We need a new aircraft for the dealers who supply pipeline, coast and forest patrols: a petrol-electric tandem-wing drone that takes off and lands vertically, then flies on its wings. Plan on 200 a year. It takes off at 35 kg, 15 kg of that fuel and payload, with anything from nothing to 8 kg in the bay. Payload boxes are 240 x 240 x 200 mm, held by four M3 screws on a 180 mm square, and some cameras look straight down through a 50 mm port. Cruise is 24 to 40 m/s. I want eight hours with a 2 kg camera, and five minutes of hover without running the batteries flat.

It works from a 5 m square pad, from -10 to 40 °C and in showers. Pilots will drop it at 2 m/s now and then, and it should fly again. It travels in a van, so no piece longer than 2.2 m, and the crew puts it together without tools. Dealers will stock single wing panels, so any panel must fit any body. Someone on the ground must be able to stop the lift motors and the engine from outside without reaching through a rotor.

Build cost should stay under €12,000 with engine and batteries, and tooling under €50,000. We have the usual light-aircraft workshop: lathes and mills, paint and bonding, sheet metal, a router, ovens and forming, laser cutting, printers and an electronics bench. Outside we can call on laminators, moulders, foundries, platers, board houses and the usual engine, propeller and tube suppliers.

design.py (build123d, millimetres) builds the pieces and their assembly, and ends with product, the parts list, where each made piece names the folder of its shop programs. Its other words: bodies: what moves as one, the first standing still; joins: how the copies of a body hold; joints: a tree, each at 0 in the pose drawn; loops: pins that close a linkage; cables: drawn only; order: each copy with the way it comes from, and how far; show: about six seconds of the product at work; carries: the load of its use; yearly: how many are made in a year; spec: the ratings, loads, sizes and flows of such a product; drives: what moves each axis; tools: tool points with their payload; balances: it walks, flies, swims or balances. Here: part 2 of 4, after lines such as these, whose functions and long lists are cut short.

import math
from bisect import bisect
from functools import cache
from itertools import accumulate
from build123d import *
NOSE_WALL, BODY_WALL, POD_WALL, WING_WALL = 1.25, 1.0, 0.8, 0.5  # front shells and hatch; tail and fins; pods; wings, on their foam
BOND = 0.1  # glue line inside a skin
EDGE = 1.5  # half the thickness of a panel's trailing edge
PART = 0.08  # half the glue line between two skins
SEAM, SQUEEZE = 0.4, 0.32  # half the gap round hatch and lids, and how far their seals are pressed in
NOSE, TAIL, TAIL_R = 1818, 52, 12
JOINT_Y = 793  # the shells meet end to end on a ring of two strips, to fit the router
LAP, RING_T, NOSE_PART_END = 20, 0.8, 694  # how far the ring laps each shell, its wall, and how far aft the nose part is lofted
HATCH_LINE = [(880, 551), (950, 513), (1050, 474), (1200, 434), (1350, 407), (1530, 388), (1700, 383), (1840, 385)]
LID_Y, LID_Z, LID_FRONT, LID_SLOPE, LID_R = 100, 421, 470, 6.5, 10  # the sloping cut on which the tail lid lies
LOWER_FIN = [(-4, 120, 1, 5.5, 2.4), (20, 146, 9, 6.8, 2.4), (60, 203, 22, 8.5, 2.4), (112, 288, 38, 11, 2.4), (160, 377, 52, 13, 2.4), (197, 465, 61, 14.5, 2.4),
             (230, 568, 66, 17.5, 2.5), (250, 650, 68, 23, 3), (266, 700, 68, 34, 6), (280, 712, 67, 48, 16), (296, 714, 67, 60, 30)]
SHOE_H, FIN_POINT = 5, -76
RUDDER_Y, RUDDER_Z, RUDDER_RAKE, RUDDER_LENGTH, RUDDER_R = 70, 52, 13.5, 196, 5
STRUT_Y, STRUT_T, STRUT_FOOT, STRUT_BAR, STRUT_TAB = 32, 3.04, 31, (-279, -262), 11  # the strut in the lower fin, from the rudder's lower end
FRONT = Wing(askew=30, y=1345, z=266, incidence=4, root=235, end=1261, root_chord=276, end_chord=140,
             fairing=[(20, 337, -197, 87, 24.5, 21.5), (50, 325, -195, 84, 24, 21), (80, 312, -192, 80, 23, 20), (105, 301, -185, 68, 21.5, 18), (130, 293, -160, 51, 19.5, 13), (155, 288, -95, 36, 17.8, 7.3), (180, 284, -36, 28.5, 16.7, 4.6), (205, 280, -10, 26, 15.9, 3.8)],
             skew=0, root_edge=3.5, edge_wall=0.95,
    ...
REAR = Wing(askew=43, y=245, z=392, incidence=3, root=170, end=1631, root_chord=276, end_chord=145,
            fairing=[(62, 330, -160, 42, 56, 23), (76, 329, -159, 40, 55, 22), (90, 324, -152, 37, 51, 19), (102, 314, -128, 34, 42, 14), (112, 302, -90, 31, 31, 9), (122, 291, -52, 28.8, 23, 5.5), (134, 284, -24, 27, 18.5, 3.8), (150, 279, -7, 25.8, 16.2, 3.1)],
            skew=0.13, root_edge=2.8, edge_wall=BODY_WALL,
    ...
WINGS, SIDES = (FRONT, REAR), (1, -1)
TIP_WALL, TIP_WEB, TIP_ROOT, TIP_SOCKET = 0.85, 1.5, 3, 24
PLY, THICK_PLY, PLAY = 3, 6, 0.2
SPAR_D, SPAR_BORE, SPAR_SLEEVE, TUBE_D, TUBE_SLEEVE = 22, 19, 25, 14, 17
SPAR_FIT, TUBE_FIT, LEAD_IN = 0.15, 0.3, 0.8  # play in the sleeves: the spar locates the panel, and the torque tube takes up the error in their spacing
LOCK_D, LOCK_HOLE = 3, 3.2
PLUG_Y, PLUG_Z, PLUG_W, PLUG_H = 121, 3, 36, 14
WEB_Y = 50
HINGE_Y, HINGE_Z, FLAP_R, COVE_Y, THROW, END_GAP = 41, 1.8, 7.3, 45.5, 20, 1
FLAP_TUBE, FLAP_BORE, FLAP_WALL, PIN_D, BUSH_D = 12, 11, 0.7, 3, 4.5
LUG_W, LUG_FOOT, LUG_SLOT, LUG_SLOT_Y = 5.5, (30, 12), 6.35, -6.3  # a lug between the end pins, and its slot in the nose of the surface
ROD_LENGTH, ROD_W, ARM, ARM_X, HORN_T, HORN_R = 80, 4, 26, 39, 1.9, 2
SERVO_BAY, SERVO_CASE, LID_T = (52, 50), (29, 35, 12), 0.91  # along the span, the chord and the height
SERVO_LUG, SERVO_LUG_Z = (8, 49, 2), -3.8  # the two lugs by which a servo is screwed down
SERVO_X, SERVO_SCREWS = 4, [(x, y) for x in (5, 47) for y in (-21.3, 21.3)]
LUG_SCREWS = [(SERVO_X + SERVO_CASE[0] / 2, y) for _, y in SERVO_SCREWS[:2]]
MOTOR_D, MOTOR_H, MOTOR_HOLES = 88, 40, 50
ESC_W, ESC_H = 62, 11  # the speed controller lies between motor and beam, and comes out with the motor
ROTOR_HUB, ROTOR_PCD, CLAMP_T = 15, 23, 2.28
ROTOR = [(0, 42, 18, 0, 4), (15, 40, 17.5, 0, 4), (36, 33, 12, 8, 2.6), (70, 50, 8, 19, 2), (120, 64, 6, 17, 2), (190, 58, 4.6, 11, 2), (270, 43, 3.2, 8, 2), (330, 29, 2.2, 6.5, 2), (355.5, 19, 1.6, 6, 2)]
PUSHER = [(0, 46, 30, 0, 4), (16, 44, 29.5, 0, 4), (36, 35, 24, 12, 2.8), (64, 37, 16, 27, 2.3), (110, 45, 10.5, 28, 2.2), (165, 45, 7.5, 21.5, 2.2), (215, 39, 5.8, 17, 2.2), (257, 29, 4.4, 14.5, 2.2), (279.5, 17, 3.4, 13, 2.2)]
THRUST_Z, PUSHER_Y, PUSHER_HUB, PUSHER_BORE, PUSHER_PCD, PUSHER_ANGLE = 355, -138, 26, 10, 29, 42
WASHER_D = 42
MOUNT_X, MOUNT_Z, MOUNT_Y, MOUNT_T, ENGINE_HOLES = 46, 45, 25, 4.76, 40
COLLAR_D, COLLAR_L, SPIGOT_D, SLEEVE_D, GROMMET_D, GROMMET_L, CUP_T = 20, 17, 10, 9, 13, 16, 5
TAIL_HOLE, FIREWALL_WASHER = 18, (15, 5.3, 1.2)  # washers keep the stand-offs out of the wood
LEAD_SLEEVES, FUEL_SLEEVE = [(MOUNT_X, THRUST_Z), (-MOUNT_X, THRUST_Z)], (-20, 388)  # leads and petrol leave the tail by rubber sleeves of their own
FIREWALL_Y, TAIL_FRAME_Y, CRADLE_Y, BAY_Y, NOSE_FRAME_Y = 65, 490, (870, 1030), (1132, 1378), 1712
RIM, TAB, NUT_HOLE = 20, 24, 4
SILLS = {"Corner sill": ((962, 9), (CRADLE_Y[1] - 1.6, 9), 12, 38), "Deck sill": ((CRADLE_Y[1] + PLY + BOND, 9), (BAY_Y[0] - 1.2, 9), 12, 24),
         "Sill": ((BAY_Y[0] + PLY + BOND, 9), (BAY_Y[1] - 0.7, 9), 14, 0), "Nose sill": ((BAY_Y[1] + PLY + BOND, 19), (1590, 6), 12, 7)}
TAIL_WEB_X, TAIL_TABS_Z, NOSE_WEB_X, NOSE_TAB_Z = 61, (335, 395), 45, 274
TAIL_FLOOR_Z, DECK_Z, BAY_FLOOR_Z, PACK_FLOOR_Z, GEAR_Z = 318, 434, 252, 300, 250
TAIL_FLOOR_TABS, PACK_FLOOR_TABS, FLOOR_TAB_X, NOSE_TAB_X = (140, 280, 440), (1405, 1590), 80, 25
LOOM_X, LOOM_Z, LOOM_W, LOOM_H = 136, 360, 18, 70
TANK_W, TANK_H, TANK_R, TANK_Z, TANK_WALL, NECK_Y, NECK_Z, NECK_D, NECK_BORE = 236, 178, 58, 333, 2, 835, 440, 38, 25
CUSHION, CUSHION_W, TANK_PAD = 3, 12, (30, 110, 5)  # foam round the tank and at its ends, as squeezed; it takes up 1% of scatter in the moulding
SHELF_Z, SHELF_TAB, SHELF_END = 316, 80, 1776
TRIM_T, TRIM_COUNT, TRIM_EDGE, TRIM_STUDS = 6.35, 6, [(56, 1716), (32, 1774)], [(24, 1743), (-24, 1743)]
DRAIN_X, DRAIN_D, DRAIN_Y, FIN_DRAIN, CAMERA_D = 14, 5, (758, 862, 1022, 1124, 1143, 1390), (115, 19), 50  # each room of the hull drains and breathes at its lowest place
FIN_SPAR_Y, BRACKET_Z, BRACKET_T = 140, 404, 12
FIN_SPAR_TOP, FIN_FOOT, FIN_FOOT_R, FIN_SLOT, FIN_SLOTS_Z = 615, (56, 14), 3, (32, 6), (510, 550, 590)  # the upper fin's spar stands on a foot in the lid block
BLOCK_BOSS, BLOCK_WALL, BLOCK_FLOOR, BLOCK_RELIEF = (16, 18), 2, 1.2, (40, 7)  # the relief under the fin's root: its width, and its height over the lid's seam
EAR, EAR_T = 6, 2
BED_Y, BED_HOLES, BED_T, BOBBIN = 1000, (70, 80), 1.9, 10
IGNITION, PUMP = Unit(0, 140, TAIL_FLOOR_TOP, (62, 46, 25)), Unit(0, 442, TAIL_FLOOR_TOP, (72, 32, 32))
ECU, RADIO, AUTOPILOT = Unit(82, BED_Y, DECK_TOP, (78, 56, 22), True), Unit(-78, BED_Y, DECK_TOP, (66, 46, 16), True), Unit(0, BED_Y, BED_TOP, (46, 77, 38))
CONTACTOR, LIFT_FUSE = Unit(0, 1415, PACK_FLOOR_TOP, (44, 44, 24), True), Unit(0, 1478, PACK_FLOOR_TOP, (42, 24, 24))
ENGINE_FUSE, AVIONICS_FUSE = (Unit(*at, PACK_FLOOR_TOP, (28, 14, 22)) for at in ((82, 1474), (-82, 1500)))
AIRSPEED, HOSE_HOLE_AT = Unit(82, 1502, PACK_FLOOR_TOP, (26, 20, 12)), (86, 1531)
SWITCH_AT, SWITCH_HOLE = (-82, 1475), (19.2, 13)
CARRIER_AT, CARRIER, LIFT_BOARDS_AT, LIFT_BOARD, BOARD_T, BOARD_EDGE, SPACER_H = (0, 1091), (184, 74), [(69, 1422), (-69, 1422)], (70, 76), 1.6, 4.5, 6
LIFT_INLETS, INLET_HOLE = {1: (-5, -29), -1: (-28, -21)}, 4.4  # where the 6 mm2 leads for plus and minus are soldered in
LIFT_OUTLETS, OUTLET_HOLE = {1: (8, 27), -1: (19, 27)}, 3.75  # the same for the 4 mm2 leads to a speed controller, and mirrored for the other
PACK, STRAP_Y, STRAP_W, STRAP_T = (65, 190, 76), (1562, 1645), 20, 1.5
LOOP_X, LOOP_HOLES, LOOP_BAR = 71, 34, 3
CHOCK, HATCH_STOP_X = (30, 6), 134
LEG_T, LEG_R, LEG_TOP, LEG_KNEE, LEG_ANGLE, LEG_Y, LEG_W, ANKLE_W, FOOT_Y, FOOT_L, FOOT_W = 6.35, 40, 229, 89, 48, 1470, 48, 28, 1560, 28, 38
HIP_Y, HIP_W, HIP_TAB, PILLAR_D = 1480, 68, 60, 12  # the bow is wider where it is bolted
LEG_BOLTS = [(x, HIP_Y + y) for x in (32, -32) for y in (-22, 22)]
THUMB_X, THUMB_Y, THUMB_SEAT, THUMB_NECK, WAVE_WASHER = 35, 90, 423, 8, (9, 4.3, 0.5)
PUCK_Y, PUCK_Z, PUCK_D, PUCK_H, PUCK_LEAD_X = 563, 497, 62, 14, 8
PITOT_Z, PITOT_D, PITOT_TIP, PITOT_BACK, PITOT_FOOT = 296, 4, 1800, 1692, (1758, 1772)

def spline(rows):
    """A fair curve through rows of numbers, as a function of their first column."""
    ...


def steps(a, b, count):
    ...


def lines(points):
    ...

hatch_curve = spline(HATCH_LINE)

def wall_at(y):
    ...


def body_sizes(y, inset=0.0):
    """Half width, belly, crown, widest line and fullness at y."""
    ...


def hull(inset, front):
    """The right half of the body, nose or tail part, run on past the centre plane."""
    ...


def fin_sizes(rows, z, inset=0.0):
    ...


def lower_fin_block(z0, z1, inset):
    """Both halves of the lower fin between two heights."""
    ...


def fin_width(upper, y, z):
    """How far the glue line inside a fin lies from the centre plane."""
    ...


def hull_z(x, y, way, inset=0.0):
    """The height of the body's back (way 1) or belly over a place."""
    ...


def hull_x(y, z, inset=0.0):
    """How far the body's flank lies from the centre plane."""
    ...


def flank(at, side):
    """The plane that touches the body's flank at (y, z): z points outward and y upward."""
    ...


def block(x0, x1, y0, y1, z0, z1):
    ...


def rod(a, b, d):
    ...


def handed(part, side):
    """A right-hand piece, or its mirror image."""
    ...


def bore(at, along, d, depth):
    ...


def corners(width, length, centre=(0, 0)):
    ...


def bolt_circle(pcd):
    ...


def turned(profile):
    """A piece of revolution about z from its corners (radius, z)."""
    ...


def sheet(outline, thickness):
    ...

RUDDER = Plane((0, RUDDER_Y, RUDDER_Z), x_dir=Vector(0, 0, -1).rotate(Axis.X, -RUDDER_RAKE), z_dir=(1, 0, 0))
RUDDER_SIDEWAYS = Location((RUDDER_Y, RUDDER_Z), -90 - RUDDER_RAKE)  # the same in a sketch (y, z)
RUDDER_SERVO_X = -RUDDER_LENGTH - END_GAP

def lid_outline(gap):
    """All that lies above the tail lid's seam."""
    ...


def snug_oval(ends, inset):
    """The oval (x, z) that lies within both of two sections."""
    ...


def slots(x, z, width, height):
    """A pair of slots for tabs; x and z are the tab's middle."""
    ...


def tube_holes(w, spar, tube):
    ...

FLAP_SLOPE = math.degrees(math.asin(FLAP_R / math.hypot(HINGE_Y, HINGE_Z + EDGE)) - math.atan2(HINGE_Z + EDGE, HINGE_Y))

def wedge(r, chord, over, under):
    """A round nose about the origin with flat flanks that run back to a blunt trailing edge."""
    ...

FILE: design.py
def flap_section():
    wall, outline = FLAP_R - (FLAP_TUBE + PLAY) / 2, wedge(FLAP_R, HINGE_Y, EDGE - HINGE_Z, -EDGE - HINGE_Z)
    with BuildSketch() as cell:
        offset(outline, -FLAP_WALL, kind=Kind.INTERSECTION)
        split(bisect_by=Plane.YZ.offset(1.5 - HINGE_Y))
        Circle(FLAP_R, mode=Mode.SUBTRACT)
        split(bisect_by=Plane.YZ.offset(1.5 - FLAP_R), keep=Keep.BOTTOM)
        fillet(cell.vertices(), 0.3)
    with BuildSketch() as s:
        add(outline)
        Circle(FLAP_R - wall, mode=Mode.SUBTRACT)
        add(cell.sketch, mode=Mode.SUBTRACT)
    return s.sketch


def lug_places(w):
    """Where the lugs lie along a control surface, from its middle."""
    half = (w.flap[1] - w.flap[0]) / 2
    return steps(-half, half, w.hinges + 2)[1:-1]


def make_flap(w):
    with BuildPart() as p:
        extrude(Plane.YZ * flap_section(), (w.flap[1] - w.flap[0]) / 2, both=True)
        with BuildSketch(Plane.XY.rotated((-FLAP_SLOPE, 0, 0))):
            with Locations([(x, LUG_SLOT_Y + 10) for x in lug_places(w)]):
                SlotCenterToCenter(20, LUG_SLOT, rotation=90)
        extrude(amount=2 * FLAP_R, both=True, mode=Mode.SUBTRACT)
    return p.part


def make_hinge_lug():
    """An eye round the surface's tube, on a foot that is bonded to the web; with these the surface follows the wing as it bends."""
    web = WEB_Y - HINGE_Y - BOND
    with BuildPart() as p:
        with BuildSketch(Plane.YZ):
            Circle(FLAP_R)
            Rectangle(web, LUG_FOOT[1], align=(Align.MIN, Align.CENTER))
            Circle((FLAP_TUBE + PLAY) / 2, mode=Mode.SUBTRACT)
        extrude(amount=LUG_W / 2, both=True)
        with BuildSketch(Plane.XZ.offset(-web)):
            RectangleRounded(*LUG_FOOT, 2)
        extrude(amount=web - FLAP_R - 2 * PLAY)
    return p.part


def make_hinge_pin():
    plug, pin = (FLAP_BORE - BOND) / 2, PIN_D / 2
    return turned([(0, -5), (pin - 0.3, -5), (pin, -4.7), (pin, 0), (plug, 0), (plug, 6.5), (plug - 0.5, 7), (0, 7)])


def rudder_body(inset):
    trail, sections = spline(LOWER_FIN), []
    for x in steps(END_GAP + 2 * inset, END_GAP + RUDDER_LENGTH - 2 * inset, 7):
        chord = 45
        for _ in range(8):
            _, y, z = RUDDER.from_local_coords((RUDDER_SERVO_X + x, -chord, 0))
            chord += y - trail(z)[1]
        sections.append(Plane.YZ.offset(x) * wedge(RUDDER_R - inset, chord - 2 * inset, 2 - inset, inset - 2))
    with BuildPart() as p:
        loft(sections)
    return p.part


def make_rudder():
    """A hollow print; its x runs down the hinge from the upper rib, and a pad on the left takes the horn."""
    ends = [((END_GAP, 0, 0), (1, 0, 0)), ((END_GAP + RUDDER_LENGTH, 0, 0), (-1, 0, 0))]
    with BuildPart() as p:
        add(rudder_body(0))
        with BuildSketch(Plane.XZ.rotated((-3, 0, 0)).offset(1)):
            Polygon((ARM_X - 7, -3), (ARM_X - 2.5, -FLAP_R), (ARM_X + 14, -FLAP_R), (ARM_X + 18.5, -3), align=None)
        extrude(amount=24)
        add(rudder_body(TIP_WALL) - [bore(at, way, 2 * RUDDER_R, 13) for at, way in ends], mode=Mode.SUBTRACT)
        for at, way in ends:
            add([bore(at, way, PIN_D + PLAY, 11), bore(Vector(at) - (0, 12, 0), way, 4.5, 3)], mode=Mode.SUBTRACT)  # for the pin, and to let the powder out
    return p.part


HORN_FOOT, HORN_SPAN, HORN_HOLE = 15, (-24, -2), 3.1


def horn_outline():
    """The horn's blade (y, z), about the hinge."""
    face, knee = -FLAP_R - BOND, -FLAP_R - BOND - HORN_T - HORN_R - 4
    with BuildSketch() as s:
        Polygon((HORN_SPAN[0], face), (HORN_SPAN[0], knee), (-3, -ARM - 3), (4, -ARM + 1.5), (HORN_SPAN[1], knee), (HORN_SPAN[1], face), align=None)
        with Locations((0, -ARM)):
            Circle(4.6)
    return s.sketch


def make_horn():
    """An angle that is bonded under the surface."""
    face = -FLAP_R - BOND
    with BuildPart() as p:
        with BuildSketch(Plane.XZ):
            with Locations((30, face - 30)):
                RectangleRounded(60, 60, HORN_R + HORN_T)
                RectangleRounded(60 - 2 * HORN_T, 60 - 2 * HORN_T, HORN_R, mode=Mode.SUBTRACT)
        extrude(amount=30, both=True)
        extrude(Plane.YZ * horn_outline(), HORN_FOOT, dir=(1, 0, 0), mode=Mode.INTERSECT)
        add(bore((0, 0, -ARM), (1, 0, 0), HORN_HOLE, HORN_T), mode=Mode.SUBTRACT)
    return p.part


SERVO_FACE = -SERVO_CASE[2] / 2


def make_servo_frame():
    """A tray about the servo's shaft, bonded to the rib."""
    (length, width, height), top = SERVO_CASE, 1.2 + PLAY - SERVO_FACE
    with BuildPart() as p:
        with BuildSketch(Plane.XY.offset(SERVO_FACE)):
            with Locations((BOND, 0)):
                RectangleRounded(SERVO_BAY[0] - BOND, SERVO_BAY[1], 2.8, align=(Align.MIN, Align.CENTER))
        extrude(amount=top - SERVO_FACE)
        with BuildSketch(Plane.XY.offset(SERVO_FACE)):
            with Locations((SERVO_X + length / 2, 0)):
                Rectangle(length + 2 * PLAY, width + 2 * PLAY)
            with Locations((SERVO_BAY[0] / 2 - 2, 0)):
                Rectangle(SERVO_BAY[0] - 4, 8)
            with Locations((SERVO_X + length, 0)):
                Rectangle(SERVO_BAY[0] - length - SERVO_X - 3, 26, align=(Align.MIN, Align.CENTER))
        extrude(amount=height + PLAY, mode=Mode.SUBTRACT)
        with BuildSketch(Plane.XY.offset(SERVO_FACE)):
            with Locations((SERVO_X + length / 2, 0)):
                Rectangle(SERVO_LUG[0] + 2 * PLAY, SERVO_BAY[1])
        extrude(amount=SERVO_LUG_Z + SERVO_LUG[2] - SERVO_FACE, mode=Mode.SUBTRACT)
        add([bore((*at, SERVO_FACE), (0, 0, 1), 1.7, depth) for places, depth in ((SERVO_SCREWS, 8), (LUG_SCREWS, 11)) for at in places], mode=Mode.SUBTRACT)
    return p.part


def make_servo_lid():
    with BuildSketch() as s:
        RectangleRounded(*SERVO_BAY, 2.8, align=(Align.MIN, Align.CENTER))
        with Locations((ARM_X - 1.5, 0)):
            RectangleRounded(5, 20, 2, mode=Mode.SUBTRACT)
        with Locations(SERVO_SCREWS):
            Circle(1.25, mode=Mode.SUBTRACT)
    return sheet(s.sketch, LID_T)


# ---------------------------------------------------------------- inside the fins

def both_flanks(edge):
    """An outline from the points (along, across) of one of its two like edges."""
    with BuildSketch() as s:
        with BuildLine():
            for way in SIDES:
                Spline([(u, way * v) for u, v in edge])
            for u, v in (edge[0], edge[-1]):
                Line((u, v), (u, -v))
        make_face()
    return s.sketch


def rudder_room(xs, ys):
    """The lower fin's half width over places in the rudder's frame."""
    return min(fin_width(False, *tuple(RUDDER.from_local_coords((x, y, 0)))[1:]) for x in xs for y in ys)


FIN_RIB_X, FIN_WEB_Y = (RUDDER_SERVO_X - PLY, END_GAP), RUDDER_R + 2


def rib_outline(x, aft, fore):
    return both_flanks([(y, rudder_room((x, x + PLY), [y])) for y in steps(aft, fore, 12)])


def make_fin_rib(upper):
    """Carries a bush of the rudder, behind the strut."""
    with BuildSketch() as s:
        add(rib_outline(FIN_RIB_X[0 if upper else 1], -24, STRUT_Y - BOND))
        Circle((BUSH_D + BOND) / 2, mode=Mode.SUBTRACT)
    return sheet(s.sketch, PLY)


def make_servo_rib():
    with BuildSketch() as s:
        add(rib_outline(FIN_RIB_X[0], STRUT_Y + STRUT_T + BOND, 160))
        with Locations((ROD_LENGTH, -1)):
            SlotOverall(14, 9, mode=Mode.SUBTRACT)
    return sheet(s.sketch, PLY)


def make_fin_strut():
    """Takes the tail's landing load from the shoe up to both tail webs."""
    (top, under), web = STRUT_BAR, TAIL_WEB_X - BOND
    stem = [(x, rudder_room([x], (STRUT_Y, STRUT_Y + STRUT_T))) for x in steps(RUDDER_SERVO_X - PLY - 5, STRUT_FOOT, 28)]
    head = [stem[0], (under + 14, 11), (under, 25), (under, web), (top, web)]
    with BuildSketch() as s:
        add(both_flanks(stem))
        Polygon(*head, *((x, -z) for x, z in head[::-1]), align=None)
        with Locations((sum(STRUT_BAR) / 2, 0)):
            Rectangle(STRUT_TAB, 2 * (TAIL_WEB_X + PLY))
    return sheet(s.sketch, STRUT_T)


def make_fin_post():
    return sheet(both_flanks([(x, rudder_room([x], (FIN_WEB_Y, FIN_WEB_Y + PLY))) for x in steps(RUDDER_SERVO_X + BOND, END_GAP - BOND, 25)]), PLY)


def make_fin_spar():
    """Takes the upper fin's side load down into the lid block, where its foot is bonded to floor and front wall."""
    sole, (width, height) = BRACKET_Z + BRACKET_T + BLOCK_FLOOR + BOND, FIN_FOOT
    with BuildSketch() as s:
        add(both_flanks([(z, min(fin_width(True, y, z) for y in (FIN_SPAR_Y, FIN_SPAR_Y + THICK_PLY))) for z in steps(sole + height / 2, FIN_SPAR_TOP, 24)]))
        with Locations((sole + height / 2, 0)):
            Rectangle(height, width)
        fillet(s.vertices().sort_by_distance((sole + height, 0))[:2], FIN_FOOT_R)
        with Locations([(z, 0) for z in FIN_SLOTS_Z]):
            SlotOverall(*FIN_SLOT, mode=Mode.SUBTRACT)
    return sheet(s.sketch, THICK_PLY)


def make_shoe():
    """The wear shoe on which the tail stands; its plug is bonded into the fin, under the strut."""
    lead, trail, half, edge = fin_sizes(LOWER_FIN, SHOE_H, BODY_WALL + 2 * BOND)
    with BuildPart() as p:
        add(lower_fin_block(0, SHOE_H, 0))
        extrude(Plane.XY.offset(SHOE_H) * both_flanks([(y, fin_width(False, y, SHOE_H)) for y in steps(trail + 22, lead - 8, 8)]).rotate(Axis.Z, 90), 10, dir=(0, 0, 1))
        split(bisect_by=Plane(RUDDER.from_local_coords((STRUT_FOOT + BOND, 0, 0)), z_dir=RUDDER.x_dir))
    return p.part


# ---------------------------------------------------------------- frames and floors

def hull_section(y, t, inset):
    """The oval (x, z) that fits inside the body over a thickness t."""
    return snug_oval([body_sizes(y - (2 if y == FIREWALL_Y else 0), inset), body_sizes(y + t, inset)], inset)


def frame_inset(y):
    """In the nose the skin runs steeply away from a frame's square edge, which fits closer there; the joint frame lies inside the strips."""
    return wall_at(y) + {NOSE_FRAME_Y: 0.4 * BOND, JOINT_Y: RING_T + 2 * BOND}.get(y, BOND)


def band(low, high):
    with BuildSketch() as s:
        with Locations((0, (low + high) / 2)):
            Rectangle(500, high - low)
    return s.sketch


def frame_blank(y, t, sill):
    """A frame with a window above its sill; under the hatch it ends at the seam."""
    with BuildSketch() as s:
        add(hull_section(y, t, frame_inset(y)))
        add(hull_section(y, t, RIM) & band(sill, 600), mode=Mode.SUBTRACT)
        if y > HATCH_LINE[1][0]:
            add(band(hatch_curve(y)[0], 600), mode=Mode.SUBTRACT)
    return s.sketch


def loom_holes():
    with BuildSketch() as s:
        with Locations((LOOM_X, LOOM_Z), (-LOOM_X, LOOM_Z)):
            SlotOverall(LOOM_H, LOOM_W, rotation=90)
    return s.sketch


def make_firewall():
    with BuildSketch() as s:
        add(hull_section(FIREWALL_Y, THICK_PLY, BODY_WALL + BOND) & band(200, BRACKET_Z + BRACKET_T))
        add(slots(TAIL_WEB_X + PLY / 2 - 0.6, THRUST_Z, PLY + 1.2, TAB), mode=Mode.SUBTRACT)  # as narrow as the laser cuts
        with Locations(corners(2 * MOUNT_X, 2 * MOUNT_Z, (0, THRUST_Z))):
            Circle(3.25, mode=Mode.SUBTRACT)
        with Locations(*LEAD_SLEEVES, FUEL_SLEEVE):
            Circle(TAIL_HOLE / 2, mode=Mode.SUBTRACT)
    return sheet(s.sketch, THICK_PLY)


def make_tail_frame():
    with BuildSketch() as s:
        add(frame_blank(TAIL_FRAME_Y, PLY, 200))
        add(hull_section(TAIL_FRAME_Y, PLY, RIM / 2) & slots(TAIL_WEB_X + PLY / 2, 370, 16, 300))
        for z in TAIL_TABS_Z:
            add(slots(TAIL_WEB_X + PLY / 2, z, PLY, TAB), mode=Mode.SUBTRACT)
    return sheet(s.sketch, PLY)


def make_joint_strip(side):
    """Half of the band that laps the front and the rear shells from inside."""
    with BuildPart() as p:
        add(hull(BODY_WALL + BOND, False) & block(PART, 200, JOINT_Y - LAP, JOINT_Y, 0, 600))
        add(hull(NOSE_WALL + BOND, True) & block(PART, 200, JOINT_Y, JOINT_Y + LAP, 0, 600))
        add(hull(NOSE_WALL + BOND + RING_T, True), mode=Mode.SUBTRACT)
    return handed(p.part, side)


def make_joint_frame():
    """Stiffens the joint; its T keeps the tank in place."""
    top = TANK_Z + TANK_H / 2
    with BuildSketch() as s:
        add(frame_blank(JOINT_Y, PLY, 200))
        add(hull_section(JOINT_Y, PLY, RIM / 2) & (band(top - RIM, top) + slots(0, top - 100, 2 * RIM, 200)))
    return sheet(s.sketch, PLY)


def tank_outline(more):
    with BuildSketch() as s:
        with Locations((0, TANK_Z)):
            RectangleRounded(TANK_W + 2 * more, TANK_H + 2 * more, TANK_R + more)
    return s.sketch


def make_cradle(y):
    with BuildSketch() as s:
        add(frame_blank(y, PLY, DECK_Z))
        add([tank_outline(CUSHION), loom_holes()], mode=Mode.SUBTRACT)
    return sheet(s.sketch, PLY)


def make_rear_bay_wall():
    with BuildSketch() as s:
        add(frame_blank(BAY_Y[0], PLY, DECK_Z + 12))
        add([slots(FLOOR_TAB_X, z + PLY / 2, TAB, PLY) for z in (DECK_Z, BAY_FLOOR_Z)] + [loom_holes()], mode=Mode.SUBTRACT)
        with Locations((64, TANK_Z + 8), (-64, TANK_Z + 8)):
            RectangleRounded(88, 146, 30, mode=Mode.SUBTRACT)
    return sheet(s.sketch, PLY)


def make_front_bay_wall():
    with BuildSketch() as s:
        add(frame_blank(BAY_Y[1], PLY, PACK_FLOOR_Z + 16))
        add([slots(FLOOR_TAB_X, z + PLY / 2, TAB, PLY) for z in (PACK_FLOOR_Z, BAY_FLOOR_Z)], mode=Mode.SUBTRACT)
        add(slots(NOSE_WEB_X + THICK_PLY / 2, NOSE_TAB_Z, THICK_PLY, TAB), mode=Mode.SUBTRACT)
    return sheet(s.sketch, PLY)


def make_nose_frame():
    with BuildSketch() as s:
        add(frame_blank(NOSE_FRAME_Y, PLY, SHELF_Z))
        add(slots(NOSE_TAB_X, PACK_FLOOR_Z + PLY / 2, TAB, PLY), mode=Mode.SUBTRACT)
        with Locations((0, PITOT_Z)):
            Circle((PITOT_D + BOND) / 2, mode=Mode.SUBTRACT)
    return sheet(s.sketch, PLY)


def make_trim_shelf():
    """Lies on the nose frame's sill, and is bonded to both shells."""
    edge = [(y, hull_x(y, SHELF_Z, NOSE_WALL + 0.4 * BOND)) for y in steps(NOSE_FRAME_Y + PLY, SHELF_END, 9)]
    with BuildSketch() as s:
        add(both_flanks(edge).rotate(Axis.Z, 90))
        with Locations((0, NOSE_FRAME_Y + PLY / 2)):
            Rectangle(SHELF_TAB, PLY)
        with Locations(TRIM_STUDS):
            Circle(3.25, mode=Mode.SUBTRACT)
    return sheet(s.sketch, THICK_PLY)


def make_trim_plate():
    """Stands in for a payload that the bay doesn't carry; the plates lift off their studs."""
    with BuildSketch() as s:
        Polygon(*TRIM_EDGE, *((-x, y) for x, y in TRIM_EDGE[::-1]), align=None)
        fillet(s.vertices(), 4)
        with Locations(TRIM_STUDS):
            Circle(3.25, mode=Mode.SUBTRACT)
    return sheet(s.sketch, TRIM_T)


def make_hoop(y):
    """Stiffens the hatch and sits on the frame below it; its lips centre it."""
    seam = hatch_curve(y)[0]
    with BuildSketch() as s:
        add(hull_section(y, PLY, frame_inset(y)) & band(seam + BOND, 600))
        add(hull_section(y, PLY, RIM + 2 * PLAY) & band(seam - 8, 600))
        add(hull_section(y, PLY, RIM + 6), mode=Mode.SUBTRACT)
    return sheet(s.sketch, PLY)


def make_tongue(start, end, edge):
    """A strip (y, z) along the crown, bonded into a cover; beyond the cover's edge it hooks under the shell."""
    under = lambda y, gap: (y, hull_z(PLY / 2, y if start > edge else min(y, edge), 1, wall_at(y) + gap))
    finger = edge + math.copysign(14, edge - start)
    with BuildSketch() as s:
        with BuildLine():
            Spline([under(y, 1.5 * BOND) for y in steps(start, end, 5)])
            Polyline(under(end, 1.5 * BOND), under(edge, 0.3), under((edge + finger) / 2, 0.3), under(finger, 1.5), under(finger, 9), under(end, 16), under(start, 12), under(start, 1.5 * BOND))
        make_face()
    return sheet(s.sketch, PLY)

HATCH_TONGUE, LID_TONGUE = (CRADLE_Y[1] - BOND, 920, 912), (432, LID_FRONT - 3, LID_FRONT)


def sleeve_holes(w):
    return tube_holes(w, SPAR_SLEEVE, TUBE_SLEEVE).moved(Location((w.y, w.z), w.incidence))


def make_tail_web():
    """Carries the rear wing's sleeves, and the engine's thrust from the firewall to them."""
    aft, fore = FIREWALL_Y + THICK_PLY, TAIL_FRAME_Y
    with BuildSketch() as s:
        Polygon((aft, 324), (130, 309), (154, 297), (178, 297), (200, 307), (fore, 300), (fore, 432), (330, 424), (200, 406), (aft, 386), align=None)
        with Locations((aft - THICK_PLY / 2, THRUST_Z)):
            Rectangle(THICK_PLY, TAB)
        with Locations([(fore + PLY / 2, z) for z in TAIL_TABS_Z]):
            Rectangle(PLY, TAB)
        with Locations([(y, TAIL_FLOOR_Z + PLY / 2) for y in TAIL_FLOOR_TABS]):
            Rectangle(TAB + PLAY, PLY + PLAY, mode=Mode.SUBTRACT)
        with Locations(RUDDER_SIDEWAYS * Pos(sum(STRUT_BAR) / 2, STRUT_Y + STRUT_T / 2)):
            Rectangle(STRUT_TAB + PLAY, STRUT_T + PLAY, mode=Mode.SUBTRACT)
        with Locations([(y, THRUST_Z) for y in (190, 300, 410)]):
            SlotOverall(90, 48, mode=Mode.SUBTRACT)
        with Locations((110, THRUST_Z)):
            Circle(15, mode=Mode.SUBTRACT)
        with Locations(REAR.point(0, PLUG_Y, PLUG_Z)[1:]):
            SlotOverall(26, 16, mode=Mode.SUBTRACT)
        add(sleeve_holes(REAR), mode=Mode.SUBTRACT)
    return sheet(s.sketch, PLY)


def make_nose_web():
    """Carries the front wing's sleeves, the leg plate and the battery floor."""
    aft, fore = BAY_Y[1] + PLY, 1660
    belly = [(y, hull_z(NOSE_WEB_X + THICK_PLY, y, -1, NOSE_WALL + 3 * BOND)) for y in steps(aft, fore, 8)]
    with BuildSketch() as s:
        with BuildLine():
            Spline(belly)
            Polyline(belly[-1], (fore, PACK_FLOOR_Z), (aft, PACK_FLOOR_Z), belly[0])
        make_face()
        with Locations((aft - PLY / 2, NOSE_TAB_Z)):
            Rectangle(PLY, TAB)
        with Locations([(y, PACK_FLOOR_Z + PLY / 2) for y in PACK_FLOOR_TABS]):
            Rectangle(TAB, PLY)
        with Locations((HIP_Y, GEAR_Z + LEG_T / 2)):
            Rectangle(HIP_TAB + PLAY, LEG_T + PLAY, mode=Mode.SUBTRACT)
        add(sleeve_holes(FRONT), mode=Mode.SUBTRACT)
    return sheet(s.sketch, THICK_PLY)


def make_leg_plate():
    """Its tabs are bonded into the nose webs; the leg's screws go into its tapped holes."""
    with BuildSketch() as s:
        with Locations((0, HIP_Y)):
            Rectangle(2 * NOSE_WEB_X, HIP_TAB + 4)
            Rectangle(2 * (NOSE_WEB_X + THICK_PLY), HIP_TAB)
            RectangleRounded(48, HIP_TAB - 14, 8, mode=Mode.SUBTRACT)
        with Locations(LEG_BOLTS):
            Circle(2.5, mode=Mode.SUBTRACT)
    return sheet(s.sketch, LEG_T)


def board_holes(size, at=(0, 0)):
    """At the corners, and on a long board at the middle too."""
    half = size[0] / 2 - BOARD_EDGE
    return [(at[0] + x, at[1] + way * (size[1] / 2 - BOARD_EDGE)) for x in steps(half, -half, 3 if size[0] > 150 else 2) for way in SIDES]


def ears(*units):
    return [at for unit in units for at in unit.ears]


# Tee nuts in the floors: every unit lies under the hatch or the tail lid, and comes off from above
LOOPS_AT = [(side * LOOP_X, y) for y in STRAP_Y for side in SIDES]
TAIL_NUTS, DECK_NUTS = ears(IGNITION, PUMP), ears(RADIO, ECU)
NOSE_NUTS = ears(AIRSPEED, LIFT_FUSE, CONTACTOR, ENGINE_FUSE, AVIONICS_FUSE) + [(x, y + way * LOOP_HOLES / 2) for x, y in LOOPS_AT for way in SIDES]
CARRIER_NUTS, LIFT_NUTS = board_holes(CARRIER, CARRIER_AT), [hole for at in LIFT_BOARDS_AT for hole in board_holes(LIFT_BOARD, at)]
BAY_MIDDLE = (0, (BAY_Y[0] + PLY + BAY_Y[1]) / 2)
BED_NUTS, BAY_NUTS = corners(*BED_HOLES, (0, BED_Y)), corners(180, 180, BAY_MIDDLE)
FLOORS = {"Tail floor": (TAIL_FLOOR_Z, TAIL_NUTS), "Avionics deck": (DECK_Z, DECK_NUTS + CARRIER_NUTS + BED_NUTS), "Battery floor": (PACK_FLOOR_Z, NOSE_NUTS + LIFT_NUTS), "Bay floor": (BAY_FLOOR_Z, BAY_NUTS)}


def nut_holes(floor):
    with BuildSketch() as s:
        with Locations(FLOORS[floor][1]):
            Circle(NUT_HOLE / 2)
    return s.sketch


def make_tail_floor():
    with BuildSketch() as s:
        with Locations((0, 295)):
            Rectangle(2 * TAIL_WEB_X, 380)
        with Locations([(0, y) for y in TAIL_FLOOR_TABS]):
            Rectangle(2 * (TAIL_WEB_X + PLY), TAB)
        with Locations((0, 222), (0, 352)):
            RectangleRounded(98, 118, 20, mode=Mode.SUBTRACT)
        add(nut_holes("Tail floor"), mode=Mode.SUBTRACT)
    return sheet(s.sketch, PLY)


def make_deck():
    """The avionics stand on it, over the tank."""
    aft, fore = CRADLE_Y[0] - 6, BAY_Y[0]
    with BuildSketch() as s:
        with Locations((0, aft)):
            Rectangle(230, fore - aft, align=(Align.CENTER, Align.MIN))
        with Locations([(side * FLOOR_TAB_X, fore + PLY / 2) for side in SIDES]):
            Rectangle(TAB, PLY)
        for y, pitch, width, length in ((911, 106, 90, 62), (BED_Y - 3, 160, 40, 50), (CARRIER_AT[1], 88, 68, 48)):
            with Locations((pitch / 2, y), (-pitch / 2, y)):
                RectangleRounded(width, length, 12, mode=Mode.SUBTRACT)
        with Locations((0, BED_Y - 3)):
            RectangleRounded(80, 50, 12, mode=Mode.SUBTRACT)
        add(nut_holes("Avionics deck"), mode=Mode.SUBTRACT)
    return sheet(s.sketch, PLY)


def make_bay_floor():
    """Floor of the 240 x 240 x 200 payload bay; the load is screwed to its four nuts, and a camera looks down through floor and belly."""
    length = BAY_Y[1] - BAY_Y[0] - PLY
    with BuildSketch() as s:
        with Locations(BAY_MIDDLE):
            Rectangle(220, length)
            with Locations((FLOOR_TAB_X, 0), (-FLOOR_TAB_X, 0)):
                Rectangle(TAB, length + 2 * PLY)
            Circle(CAMERA_D, mode=Mode.SUBTRACT)
        add(nut_holes("Bay floor"), mode=Mode.SUBTRACT)
    return sheet(s.sketch, PLY)


def sill_plane(name):
    """The underside of a right sill, with x outward and y forward, and the sill's length."""
    *ends, _, lean = SILLS[name]
    aft, fore = (flank((y, hatch_curve(y)[0] - depth), 1).origin for y, depth in ends)
    outward = Vector(1, 0, 0).rotate(Axis.Y, -lean)
    plane = Plane(aft, x_dir=outward, z_dir=outward.cross(fore - aft))
    return plane, plane.to_local_coords(fore).Y


def make_sill(name):
    """Keeps the edge of the hatch's opening from buckling when the rotors bend and twist the hull."""
    (plane, length), width = sill_plane(name), SILLS[name][2]

    def reach(v, z, x=0):
        for _ in range(8):
            at = plane.from_local_coords((x, v, z))
            x += (hull_x(at.Y, at.Z, NOSE_WALL + 1.5 * BOND) - at.X) * plane.x_dir.X
        return x
    edge = [(min(reach(v, z) for z in (0, PLY)), v) for v in steps(0, length, 7)]
    with BuildSketch() as s:
        with BuildLine():
            for shift in (0, width):
                Spline([(x - shift, v) for x, v in edge])
            for x, v in (edge[0], edge[-1]):
                Line((x, v), (x - width, v))
        make_face()
    return sheet(s.sketch, PLY)


def make_pack_floor():
    aft, edge = BAY_Y[1] + PLY, [(112, BAY_Y[1] + PLY), (110, 1512), (82, 1660), (60, NOSE_FRAME_Y)]
    with BuildSketch() as s:
        Polygon(*edge, *((-x, y) for x, y in edge[::-1]), align=None)
        with Locations([(side * x, y) for side in SIDES for x, y in ((FLOOR_TAB_X, aft - PLY / 2), (NOSE_TAB_X, NOSE_FRAME_Y + PLY / 2))]):
            Rectangle(TAB, PLY)
        add([*(slots(NOSE_WEB_X + THICK_PLY / 2, y, THICK_PLY, TAB) for y in PACK_FLOOR_TABS), nut_holes("Battery floor")], mode=Mode.SUBTRACT)
        with Locations(SWITCH_AT):
            Rectangle(*SWITCH_HOLE, mode=Mode.SUBTRACT)
        with Locations(HOSE_HOLE_AT):
            Circle(6, mode=Mode.SUBTRACT)
    return sheet(s.sketch, PLY)


def make_chock():
    """Keeps a pack or the hatch from sliding."""
    with BuildSketch() as s:
        RectangleRounded(*CHOCK, 1)
    return sheet(s.sketch, THICK_PLY)


def make_autopilot_bed():
    with BuildSketch() as s:
        RectangleRounded(BED_HOLES[0] + 12, BED_HOLES[1] + 12, 6)
        RectangleRounded(30, 60, 6, mode=Mode.SUBTRACT)
        with Locations(corners(*BED_HOLES) + [(x, 0) for x, _ in AUTOPILOT.ears]):
            Circle(1.7, mode=Mode.SUBTRACT)
    return sheet(s.sketch, BED_T)


def make_board(size, leads=()):
    with BuildSketch() as s:
        RectangleRounded(*size, 3)
        with Locations(board_holes(size)):
            Circle(1.6, mode=Mode.SUBTRACT)
        for at, d in leads:
            with Locations(at):
                Circle(d / 2, mode=Mode.SUBTRACT)
    return sheet(s.sketch, BOARD_T)


def make_lift_board():
    return make_board(LIFT_BOARD, [(at, INLET_HOLE) for at in LIFT_INLETS.values()] + [((side * x, y), OUTLET_HOLE) for x, y in LIFT_OUTLETS.values() for side in SIDES])


def tank_body(inset):
    aft, fore = JOINT_Y + PLY + TANK_PAD[2] + inset, BAY_Y[0] - TANK_PAD[2] - inset
    with BuildPart() as p:
        with BuildSketch(Plane.XZ.offset(-fore)):
            add(tank_outline(-inset))
        extrude(amount=fore - aft)
        fillet([e for e in p.edges() if e.bounding_box().size.Y < 1], 15 - inset)
        add(rod((0, NECK_Y, TANK_Z), (0, NECK_Y, NECK_Z - inset), NECK_D - 2 * inset))
        rims = [e for e in p.edges().filter_by(GeomType.CIRCLE) if abs(e.radius - NECK_D / 2 + inset) < 0.01]
        fillet(max(rims, key=lambda e: e.center().Z), 6 - inset)
        fillet(min(rims, key=lambda e: e.center().Z), 3 + inset)
    return p.part


def make_tank():
    """12 litres, centred on the balance point; it is built in between its frames, on foam."""
    with BuildPart() as p:
        add(tank_body(0))
        add([tank_body(TANK_WALL), bore((0, NECK_Y, NECK_Z), (0, 0, -1), NECK_BORE, 6)], mode=Mode.SUBTRACT)
    return p.part


def make_lid_bracket():
    """Bonded to the firewall; the thumb screws go into its inserts."""
    root = FIREWALL_Y + THICK_PLY + BOND
    edge = [(34, root), (34, root + 8), (THUMB_X + 7, THUMB_Y - 6), (THUMB_X + 7, THUMB_Y + 7)]
    with BuildPart() as p:
        with BuildSketch(Plane.XY.offset(BRACKET_Z)):
            Polygon(*edge, *((-x, y) for x, y in edge[::-1]), align=None)
            with Locations((THUMB_X, THUMB_Y), (-THUMB_X, THUMB_Y)):
                Circle(2.5, mode=Mode.SUBTRACT)
            with Locations((0, THUMB_Y + 7)):
                RectangleRounded(2 * THUMB_X - 18, 40, 8, mode=Mode.SUBTRACT)
        extrude(amount=BRACKET_T)
    return p.part


def make_lid_block():
    """A tray from the thumb screws, which draw it onto the bracket, to the fin's spar. It is bonded into the tail lid, but stands clear of the fin's root, which would peel off it."""
    seat, half, sections = BRACKET_Z + BRACKET_T, THUMB_X + BLOCK_BOSS[0] / 2, []
    aft, fore = THUMB_Y - BLOCK_BOSS[1] / 2, FIN_SPAR_Y + THICK_PLY + BOND + BLOCK_WALL
    for y in steps(aft, fore, 4):
        crown = [Vector(x, y, hull_z(abs(x), y, 1, BODY_WALL + 2 * BOND)) for x in steps(-half, half, 9)]
        sections.append(Face(Wire([Edge.make_spline(crown), *lines([crown[-1], Vector(half, y, seat), Vector(-half, y, seat), crown[0]])])))
    with BuildPart() as p:
        loft(sections)
        with Locations([(side * THUMB_X, THUMB_Y, THUMB_SEAT + 20) for side in SIDES]):
            CounterBoreHole(2.3, WAVE_WASHER[0] / 2 + 0.4, 20 + WAVE_WASHER[2])
        edge = [(half, aft), (half, aft + BLOCK_BOSS[1]), (FIN_FOOT[0] / 2 + BLOCK_WALL, fore)]
        with BuildSketch(Plane.XY.offset(seat)) as plan:
            Polygon(*edge, *((-x, y) for x, y in edge[::-1]), align=None)
        extrude(amount=30, mode=Mode.INTERSECT)
        with BuildSketch(Plane.XY.offset(seat + BLOCK_FLOOR)):
            offset(plan.sketch_local, -BLOCK_WALL)
            with Locations((half, aft), (-half, aft)):
                RectangleRounded(2 * BLOCK_BOSS[0], 2 * BLOCK_BOSS[1], 6, mode=Mode.SUBTRACT)
        extrude(amount=30, mode=Mode.SUBTRACT)
        extrude(Plane.YZ * lid_outline(BLOCK_RELIEF[1]), BLOCK_RELIEF[0] / 2, both=True, mode=Mode.SUBTRACT)
        with Locations((0, THUMB_Y, seat + BLOCK_FLOOR)):
            Hole(DRAIN_D / 2)
    return p.part


def make_thumb_screw():
    neck, head = THUMB_NECK / 2, 7
    return turned([(0, -14), (1.5, -14), (2, -13.5), (2, -2), (1.5, -2), (1.5, 0), (neck, 0), (neck, 10), (head - 0.5, 10), (head, 10.5), (head, 19), (head - 1, 20), (0, 20)])


def make_puck_foot():
    """Levels the satellite antenna on the spine."""
    half, ends = 16, []
    for y in (PUCK_Y - half - 1, PUCK_Y + half + 1):
        back = [Vector(x, y, hull_z(abs(x), y, 1, -1.5 * BOND)) for x in steps(-half - 1, half + 1, 5)]
        ends.append(Face(Wire(lines([*back, Vector(half + 1, y, PUCK_Z), Vector(-half - 1, y, PUCK_Z), back[0]]))))
    with BuildPart() as p:
        loft(ends)
        add(bore((0, PUCK_Y, PUCK_Z), (0, 0, -1), 2 * half, 20), mode=Mode.INTERSECT)
        add(bore((PUCK_LEAD_X, PUCK_Y, PUCK_Z), (0, 0, -1), 6, 20), mode=Mode.SUBTRACT)
    return p.part


def make_pitot_foot():
    """Steadies the pitot tube under the nose."""
    half, ends = 4, []
    for y in steps(*PITOT_FOOT, 3):
        belly = [Vector(x, y, hull_z(abs(x), y, -1, -BOND)) for x in (-half, 0, half)]
        keel = [Vector(half, y, PITOT_Z), Vector(0, y, PITOT_Z - half), Vector(-half, y, PITOT_Z)]
        ends.append(Face(Wire([*lines([keel[2], *belly, keel[0]]), Edge.make_three_point_arc(*keel)])))
    with BuildPart() as p:
        loft(ends)
        add(rod((0, PITOT_FOOT[0], PITOT_Z), (0, PITOT_FOOT[1], PITOT_Z), PITOT_D + PLAY), mode=Mode.SUBTRACT)
    return p.part


# ---------------------------------------------------------------- legs

LEG_SIN, LEG_COS = math.sin(math.radians(LEG_ANGLE)), math.cos(math.radians(LEG_ANGLE))
LEG_BEND = LEG_R + LEG_T / 2
LEG_SHIN = (LEG_TOP - LEG_T - 2 * LEG_BEND * (1 - LEG_COS)) / LEG_SIN
SHIN_X = (LEG_KNEE + LEG_BEND * LEG_SIN, LEG_KNEE + LEG_BEND * LEG_SIN + LEG_SHIN * LEG_COS)
FOOT_X = SHIN_X[1] + LEG_BEND * LEG_SIN


def make_legs():
    knee = Vector(SHIN_X[0], LEG_TOP - LEG_T / 2 - LEG_BEND * (1 - LEG_COS))
    shin = Plane((knee.X, 0, knee.Y), x_dir=(LEG_COS, 0, -LEG_SIN), z_dir=(LEG_SIN, 0, LEG_COS))
    with BuildPart() as p:
        extrude(Plane.XY.offset(LEG_TOP) * hip_outline(), LEG_T, dir=(0, 0, -1))
        for y, width, at, way in ((LEG_Y, LEG_W, (LEG_KNEE, LEG_TOP - LEG_T / 2), 1), (FOOT_Y, ANKLE_W, (FOOT_X, LEG_T / 2), -1)):
            with BuildSketch(Plane.YZ.offset(at[0])):
                with Locations((y, at[1])):
                    Rectangle(width, LEG_T)
            revolve(axis=Axis((at[0], 0, at[1] - way * LEG_BEND), (0, 1, 0)), revolution_arc=LEG_ANGLE)
        extrude(shin * shin_outline(), LEG_T / 2, both=True)
        extrude(Pos(FOOT_X, FOOT_Y) * foot_outline(), LEG_T, dir=(0, 0, 1))
        with Locations([(*at, LEG_TOP) for at in LEG_BOLTS[:2]]):
            Hole(2.75, LEG_T)
        mirror(about=Plane.YZ)
    return p.part


def hip_outline():
    aft, fore = LEG_Y - LEG_W / 2, LEG_Y + LEG_W / 2
    with BuildSketch() as s:
        Polygon((0, aft), (LEG_KNEE, aft), (LEG_KNEE, fore), (LEG_KNEE - 6, fore), (NOSE_WEB_X, HIP_Y + HIP_W / 2), (0, HIP_Y + HIP_W / 2), align=None)
    return s.sketch


def shin_outline():
    with BuildSketch() as s:
        Polygon((0, LEG_Y - LEG_W / 2), (LEG_SHIN, FOOT_Y - ANKLE_W / 2), (LEG_SHIN, FOOT_Y + ANKLE_W / 2), (0, LEG_Y + LEG_W / 2), align=None)
    return s.sketch


def foot_outline():
    with BuildSketch() as s:
        Polygon((0, -ANKLE_W / 2), (10, -FOOT_W / 2), (FOOT_L, -FOOT_W / 2), (FOOT_L, FOOT_W / 2), (10, FOOT_W / 2), (0, ANKLE_W / 2), align=None)
        fillet(s.vertices().group_by(Axis.X)[-1], 12)
    return s.sketch


def make_leg_pillar():
    """Passes the skin, so that the leg's bolts bear on the leg plate."""
    r, h = PILLAR_D / 2, GEAR_Z - LEG_TOP
    return turned([(2.65, 0), (r - 0.4, 0), (r, 0.4), (r, h - 0.4), (r - 0.4, h), (2.65, h)])


# ---------------------------------------------------------------- engine mount and pusher

GROMMET_Y = MOUNT_Y + MOUNT_T / 2 - GROMMET_L / 2
SPIGOT_L = FIREWALL_Y - GROMMET_Y - GROMMET_L - COLLAR_L - FIREWALL_WASHER[2]


def make_engine_plate():
    """A cross with hollow sides (x, z about the crankshaft)."""
    with BuildSketch() as s:
        RectangleRounded(2 * MOUNT_X + 24, 2 * MOUNT_Z + 24, 12)
        for reach, angle in ((MOUNT_X, 0), (MOUNT_Z, 90)):
            with PolarLocations(reach + 24, 2, angle):
                Circle(36, mode=Mode.SUBTRACT)
        fillet([v for v in s.vertices() if 25 < min(abs(v.X), abs(v.Y)) < MOUNT_Z - 5], 4)
        Circle(13, mode=Mode.SUBTRACT)
        with Locations(corners(2 * MOUNT_X, 2 * MOUNT_Z)):
            Circle(GROMMET_D / 2, mode=Mode.SUBTRACT)
        with Locations(corners(ENGINE_HOLES, ENGINE_HOLES)):
            Circle(2.75, mode=Mode.SUBTRACT)
    return sheet(s.sketch, MOUNT_T)


def make_stand_off():
    """Its sleeve carries two rubber bushes, and its spigot stands on a washer on the firewall."""
    sleeve, collar, spigot, a, b = SLEEVE_D / 2, COLLAR_D / 2, SPIGOT_D / 2, GROMMET_L, GROMMET_L + COLLAR_L
    return turned([(2.65, 0), (sleeve - 0.4, 0), (sleeve, 0.4), (sleeve, a), (collar - 0.5, a), (collar, a + 0.5), (collar, b - 0.5), (collar - 0.5, b), (spigot, b), (spigot, b + SPIGOT_L - 0.4), (spigot - 0.4, b + SPIGOT_L), (2.65, b + SPIGOT_L)])


def make_cup_washer():
    return turned([(2.65, 0), (COLLAR_D / 2, 0), (COLLAR_D / 2, CUP_T - 1.5), (COLLAR_D / 2 - 1.5, CUP_T), (2.65, CUP_T)])


def clamp_plate(d, t, centre, pcd, hole):
    with BuildSketch() as s:
        Circle(d / 2)
        Circle(centre / 2, mode=Mode.SUBTRACT)
        with Locations(bolt_circle(pcd)):
            Circle(hole / 2, mode=Mode.SUBTRACT)
    return sheet(s.sketch, t)


def make_pusher_washer():
    return clamp_plate(WASHER_D, MOUNT_T, PUSHER_BORE + 0.4, PUSHER_PCD, 5.4)


def make_rotor_plate():
    return clamp_plate(33, CLAMP_T, 8, ROTOR_PCD, 3.4)


def blade_section(rows, x, hand, count=24):
    """Points round a blade at x. With hand 1 it turns anticlockwise about z and pulls toward +z."""
    chord, thick, pitch, full = spline([(-r, c, t, -a, n) for r, c, t, a, n in rows[:0:-1]] + rows)(x)
    grown, points = math.tanh((x / 70) ** 3), []  # the square boss grows into an aerofoil with a flat face and a thin trailing edge
    for k in range(count):
        c, s = math.cos(2 * math.pi * k / count), math.sin(2 * math.pi * k / count)
        r = (abs(c) ** full + abs(s) ** full) ** (-1 / full)
        u, v = r * c, r * s
        height = (v + 0.6 * abs(grown) * (1 - u * u)) * (1 + 0.7 * hand * grown * u) / (1 + 0.18 * abs(grown)) - 0.5 * abs(grown)
        points.append(Vector(x, chord / 2 * u, thick / 2 * height).rotate(Axis.X, hand * pitch))
    return points


def blade(rows, hand):
    """One blade with its half of the boss."""
    sections = []
    for t in steps(0, 1, 16):
        p = blade_section(rows, rows[-1][0] * t ** 1.4, hand) * 2
        sections.append(Wire([Edge.make_spline(p[k:k + 7], [(p[i + 1] - p[i - 1]) / 2 for i in (k, k + 6)], parameters=list(range(7)), scale=False) for k in (0, 6, 12, 18)]))
    return Solid.make_loft(sections)


def propeller(rows, hand, hub, centre, pcd, hole):
    with BuildPart() as p:
        with PolarLocations(0, 2):
            add(blade(rows, hand))
        Box(800, 100, hub, mode=Mode.INTERSECT)
        Hole(centre / 2)
        with Locations(bolt_circle(pcd)):
            Hole(hole / 2)
    return p.part


def make_pusher():
    """22 x 16 inch, left-handed: 24 m/s at 5000 rpm, 40 m/s at 7500."""
    return propeller(PUSHER, -1, PUSHER_HUB, PUSHER_BORE, PUSHER_PCD, 5.3)


# ---------------------------------------------------------------- standard parts

HEADS = {3: (5.5, 3, 2.5), 4: (7, 4, 3), 5: (8.5, 5, 4)}  # ISO 4762: diameter, height, key
BULKHEAD_NUT_T, STOP_NUT_T, ARM_STUD, HORN_STUD, TRIM_STUD_L, DAMPER_STUD = 1.8, 3, 3, 7, 60, 5


def socket(part, top, key, depth):
    with BuildPart() as p:
        add(part)
        with BuildSketch(Plane.XY.offset(top)):
            RegularPolygon(key / 2, 6, major_radius=False)
        extrude(amount=-depth, mode=Mode.SUBTRACT)
    return p.part


def shank(d, length):
    return [(0, -length), (0.38 * d, -length), (d / 2, 0.12 * d - length), (d / 2, 0)]


@cache
def make_cap_screw(d, length):
    across, high, key = HEADS[d]
    return socket(turned([*shank(d, length), (across / 2, 0), (across / 2, 0.9 * high), (0.45 * across, high), (0, high)]), high, key, 0.55 * high)


def make_button_screw(d, length):
    """ISO 7380"""
    return socket(turned([*shank(d, length), (0.95 * d, 0), (0.95 * d, 0.08 * d), (0.86 * d, 0.22 * d), (0.66 * d, 0.42 * d), (0.38 * d, 0.55 * d), (0, 0.55 * d)]), 0.55 * d, 0.6 * d, 0.3 * d)


def make_lid_screw():
    with BuildPart() as p:
        add(turned([(0, -6.5), (0.2, -6.5), (1.1, -4.74), (1.1, 0), (2.1, 0), (2.1, 1.06), (1.4, 1.83), (0, 1.83)]))
        with Locations((0, 0, 1.83)):
            Box(2.2, 0.5, 2, mode=Mode.SUBTRACT)
            Box(0.5, 2.2, 2, mode=Mode.SUBTRACT)
    return p.part


def make_lock_nut():
    with BuildPart() as p:
        with BuildSketch():
            RegularPolygon(2.75, 6, major_radius=False)
        extrude(amount=2.4)
        add(turned([(0, 2.4), (2.6, 2.4), (2.2, 4), (0, 4)]))
        Hole(1.5)
    return p.part


def tube(d, hole, length):
    return turned([(hole / 2, 0), (d / 2, 0), (d / 2, length), (hole / 2, length)])


def make_wing_tube(d, hole, length, lock=None):
    """Its ends are chamfered; lock is where the hole for the lock pin lies."""
    r = d / 2
    with BuildPart() as p:
        add(turned([(hole / 2, 0), (r - LEAD_IN, 0), (r, LEAD_IN), (r, length - LEAD_IN), (r - LEAD_IN, length), (hole / 2, length)]))
        if lock:
            add(rod((-d, 0, lock), (d, 0, lock), LOCK_HOLE), mode=Mode.SUBTRACT)
    return p.part


def make_sleeve(w, d, hole, locks=()):
    """Runs through the body from root to root, about z = 0; its mouths are countersunk."""
    r, half = hole / 2, w.root - SEAM
    with BuildPart() as p:
        add(turned([(r + LEAD_IN, -half), (d / 2, -half), (d / 2, half), (r + LEAD_IN, half), (r, half - LEAD_IN), (r, LEAD_IN - half)]))
        for z in locks:
            add(rod((-d, 0, z), (d, 0, z), LOCK_HOLE), mode=Mode.SUBTRACT)
    return p.part


def make_lock_pin():
    """A spring cotter about the sleeve's axis: its straight leg goes through sleeve and tube, and its waved leg springs round the sleeve."""
    with BuildPart() as p:
        with BuildLine(Plane.YZ):
            wire = FilletPolyline((0, -18), (0, 40), (13, 40), (13, 29), (4.5, 13), (11.1, 0), (5.5, -11), (11, -18), radius=5)
        with BuildSketch(Plane.XY.offset(-18)):
            Circle(LOCK_D / 2)
        sweep(path=wire)
    return p.part


def make_wing_nut():
    with BuildPart() as p:
        add(turned([(0, 0), (5, 0), (4, 6.5), (0, 6.5)]))
        with BuildSketch(Plane.XZ):
            Polygon((4, 1.8), (9.5, 6), (12.5, 11.5), (8.5, 13), (3.5, 6.5), align=None)
            mirror(about=Plane.YZ)
        extrude(amount=1, both=True)
        Hole(2.5)
    return p.part


def make_trim_stud():
    return turned([*shank(5, TRIM_STUD_L), (0, 0)])


def make_insert():
    return turned([(2, -8), (2.5, -8), (2.5, 0), (2, 0)])


def make_tee_nut():
    return turned([(2.5, -5.5), (3.25, -5.5), (3.25, 0), (7.5, 0), (7.5, 1.2), (2.5, 1.2)])


def make_floor_nut():
    return turned([(1.5, 0.2 - PLY), (NUT_HOLE / 2, 0.2 - PLY), (NUT_HOLE / 2, 0), (5, 0), (5, 1), (1.5, 1)])


def make_panel_nut(d, key, t):
    with BuildPart() as p:
        with BuildSketch():
            RegularPolygon(key / 2, 6, major_radius=False)
            Circle(d / 2, mode=Mode.SUBTRACT)
        extrude(amount=t)
    return p.part


def make_cable_sleeve():
    r, length = TAIL_HOLE / 2, FIREWALL_Y + THICK_PLY - TAIL + 1
    return turned([(r - 2, -1.5), (r + 2, -1.5), (r + 2, 0), (r + 0.2, 0), (r + 0.2, length - 1), (r - 0.6, length), (r - 2, length)])


def make_cushion():
    """Lines a cradle's opening."""
    return sheet(tank_outline(CUSHION) - tank_outline(0), CUSHION_W)


def make_tank_pad():
    with BuildPart() as p:
        Box(*TANK_PAD, align=(Align.CENTER, Align.CENTER, Align.MIN))
    return p.part


def make_dowel():
    return turned([(0, 0), (1.2, 0), (1.5, 0.3), (1.5, 15.7), (1.2, 16), (0, 16)])


def make_bush():
    return turned([(PIN_D / 2 + 0.03, -PLY), (BUSH_D / 2, -PLY), (BUSH_D / 2, 0), (3.75, 0), (3.75, 0.75), (PIN_D / 2 + 0.03, 0.75)])


def make_link_stud(length):
    return socket(turned([*shank(3, length), (2, 0), (2, ROD_W + 2 * BOND), (3, ROD_W + 2 * BOND), (3, ROD_W + 2.2), (0, ROD_W + 2.2)]), ROD_W + 2.2, 2, 1.5)


def make_isolator():
    """Two of these bushes hold the engine plate on each stand-off; each is drawn as its screw has squeezed it, by 0.8."""
    seat, lip = (GROMMET_L - MOUNT_T) / 2, COLLAR_D / 2 - 1.5
    return turned([(SLEEVE_D / 2, 0), (lip, 0), (lip, seat), (GROMMET_D / 2, seat), (GROMMET_D / 2, GROMMET_L / 2), (SLEEVE_D / 2, GROMMET_L / 2)])


def make_bobbin():
    with BuildPart() as p:
        add(turned([*shank(3, DAMPER_STUD), (5, 0), (5, 1.5), (4.2, BOBBIN / 2), (5, BOBBIN - 1.5), (5, BOBBIN), (0, BOBBIN)]))
        add(bore((0, 0, BOBBIN), (0, 0, -1), 3, 4.8), mode=Mode.SUBTRACT)
    return p.part


# ---------------------------------------------------------------- bought units, outsides only

def make_servo():
    length, width, height = SERVO_CASE
    with BuildPart() as p:
        with Locations((SERVO_X + length / 2, 0, 0)):
            Box(length, width, height)
        fillet(p.edges().filter_by(Axis.X), 1.5)
        with BuildSketch(Plane.XY.offset(SERVO_LUG_Z)):
            with Locations((SERVO_X + length / 2, 0)):
                RectangleRounded(*SERVO_LUG[:2], 2)
            with Locations(LUG_SCREWS):
                Circle(1.15, mode=Mode.SUBTRACT)
        extrude(amount=SERVO_LUG[2])
        add(bore((SERVO_X + length, 0, 0), (-1, 0, 0), 6.1, 6), mode=Mode.SUBTRACT)
    return p.part


def make_servo_arm():
    with BuildPart() as p:
        with BuildSketch(Plane.YZ.offset(ARM_X)):
            Polygon((-4.8, 0), (-3.8, -ARM), (3.8, -ARM), (4.8, 0), align=None)
            Circle(4.8)
            with Locations((0, -ARM)):
                Circle(3.8)
                Circle(1.5, mode=Mode.SUBTRACT)
        extrude(amount=-3)
        add(rod((SERVO_X + SERVO_CASE[0] - 5.9, 0, 0), (ARM_X - 3, 0, 0), 6))
    return p.part


def make_pushrod():
    with BuildPart() as p:
        add(rod((0, 3, 0), (0, ROD_LENGTH - 3, 0), 2.5))
        for y, way in ((0, 1), (ROD_LENGTH, -1)):
            add([bore((-ROD_W / 2, y, 0), (1, 0, 0), 8, ROD_W), bore((0, y, 0), (0, way, 0), 3.8, 17)])
            add(bore((-ROD_W / 2, y, 0), (1, 0, 0), 4.04, ROD_W), mode=Mode.SUBTRACT)
    return p.part


def make_wing_plug(fixed):
    """The panel's plug, or the body's socket; x = 0 is the panel's root."""
    start, way = (-SEAM, -1) if fixed else (0, 1)
    with BuildPart() as p:
        with BuildSketch(Plane.YZ.offset(start)):
            Rectangle(PLUG_W, PLUG_H)
        extrude(amount=way * 16)
        with BuildSketch(Plane.YZ.offset(start + way * PLY)):
            Rectangle(PLUG_W + 6, PLUG_H + 3)
        extrude(amount=way * 2)
        with BuildSketch(Plane.YZ):
            RectangleRounded(PLUG_W - 4 + fixed * PLAY, PLUG_H - 4 + fixed * PLAY, 3)
        extrude(amount=-9 - fixed * PLAY, mode=Mode.SUBTRACT if fixed else Mode.ADD)
        if not fixed:
            chamfer(p.edges().group_by(Axis.X)[0], LEAD_IN)
    return p.part


STATOR_H, BELL_GAP = 9, 0.6


def make_motor_stator():
    """Its seat is z = 0, and it hangs below."""
    r = MOTOR_D / 2
    with BuildPart() as p:
        add(turned([(0, 0), (r - 2, 0), (r, -2), (r, -STATOR_H), (r - 4.5, -STATOR_H), (r - 4.5, 10 - MOTOR_H), (7.55, 10 - MOTOR_H), (7.55, -6), (0, -6)]))
        with Locations(corners(MOTOR_HOLES, MOTOR_HOLES)):
            Hole(2, 10)
    return p.part

def make_motor_bell():
    r, top, floor = MOTOR_D / 2, -STATOR_H - BELL_GAP, 10 - MOTOR_H - BELL_GAP
    with BuildPart() as p:
        add(turned([(0, -6.1), (7.5, -6.1), (7.5, floor), (r - 4, floor), (r - 4, top), (r, top), (r, floor - 1), (r - 5, floor - 5), (19, floor - 6), (18, -MOTOR_H), (3.95, -MOTOR_H), (3.95, -MOTOR_H - 8), (0, -MOTOR_H - 8)]))
        with BuildSketch(Plane.XY.offset(floor)):
            with PolarLocations(29, 6):
                SlotOverall(20, 13, rotation=90)
        extrude(amount=-9, mode=Mode.SUBTRACT)
        add([bore((*at, -MOTOR_H), (0, 0, 1), 3, 9) for at in bolt_circle(ROTOR_PCD)], mode=Mode.SUBTRACT)
    return p.part


def make_rotor(hand):
    """28 x 9.2 inch."""
    return propeller(ROTOR, hand, ROTOR_HUB, 8, ROTOR_PCD, 3.3)


def make_speed_controller():
    """Its case is clamped between motor and beam, which takes its heat."""
    with BuildPart() as p:
        with BuildSketch():
            RectangleRounded(ESC_W, ESC_W, 5)
            with Locations(corners(MOTOR_HOLES, MOTOR_HOLES)):
                Circle(2.2, mode=Mode.SUBTRACT)
            with GridLocations(ESC_W, 5, 2, 8):
                Rectangle(8, 2.5, mode=Mode.SUBTRACT)
        extrude(amount=ESC_H)
    return p.part


def make_case(unit):
    """A cased unit with two ears."""
    span = unit.size[0] + 2 * EAR
    with BuildPart() as p:
        Box(*unit.size, align=(Align.CENTER, Align.CENTER, Align.MIN))
        fillet(p.edges().filter_by(Axis.Z), 3)
        chamfer(p.edges().group_by(Axis.Z)[-1], 1)
        with BuildSketch():
            SlotCenterToCenter(span, 10)
            with GridLocations(span, 0, 2, 1):
                Circle(1.7, mode=Mode.SUBTRACT)
        extrude(amount=EAR_T)
    return p.part


def make_pack(size):
    with BuildPart() as p:
        Box(*size, align=(Align.CENTER, Align.CENTER, Align.MIN))
        fillet(p.edges().filter_by(Axis.Y), 3)
    return p.part
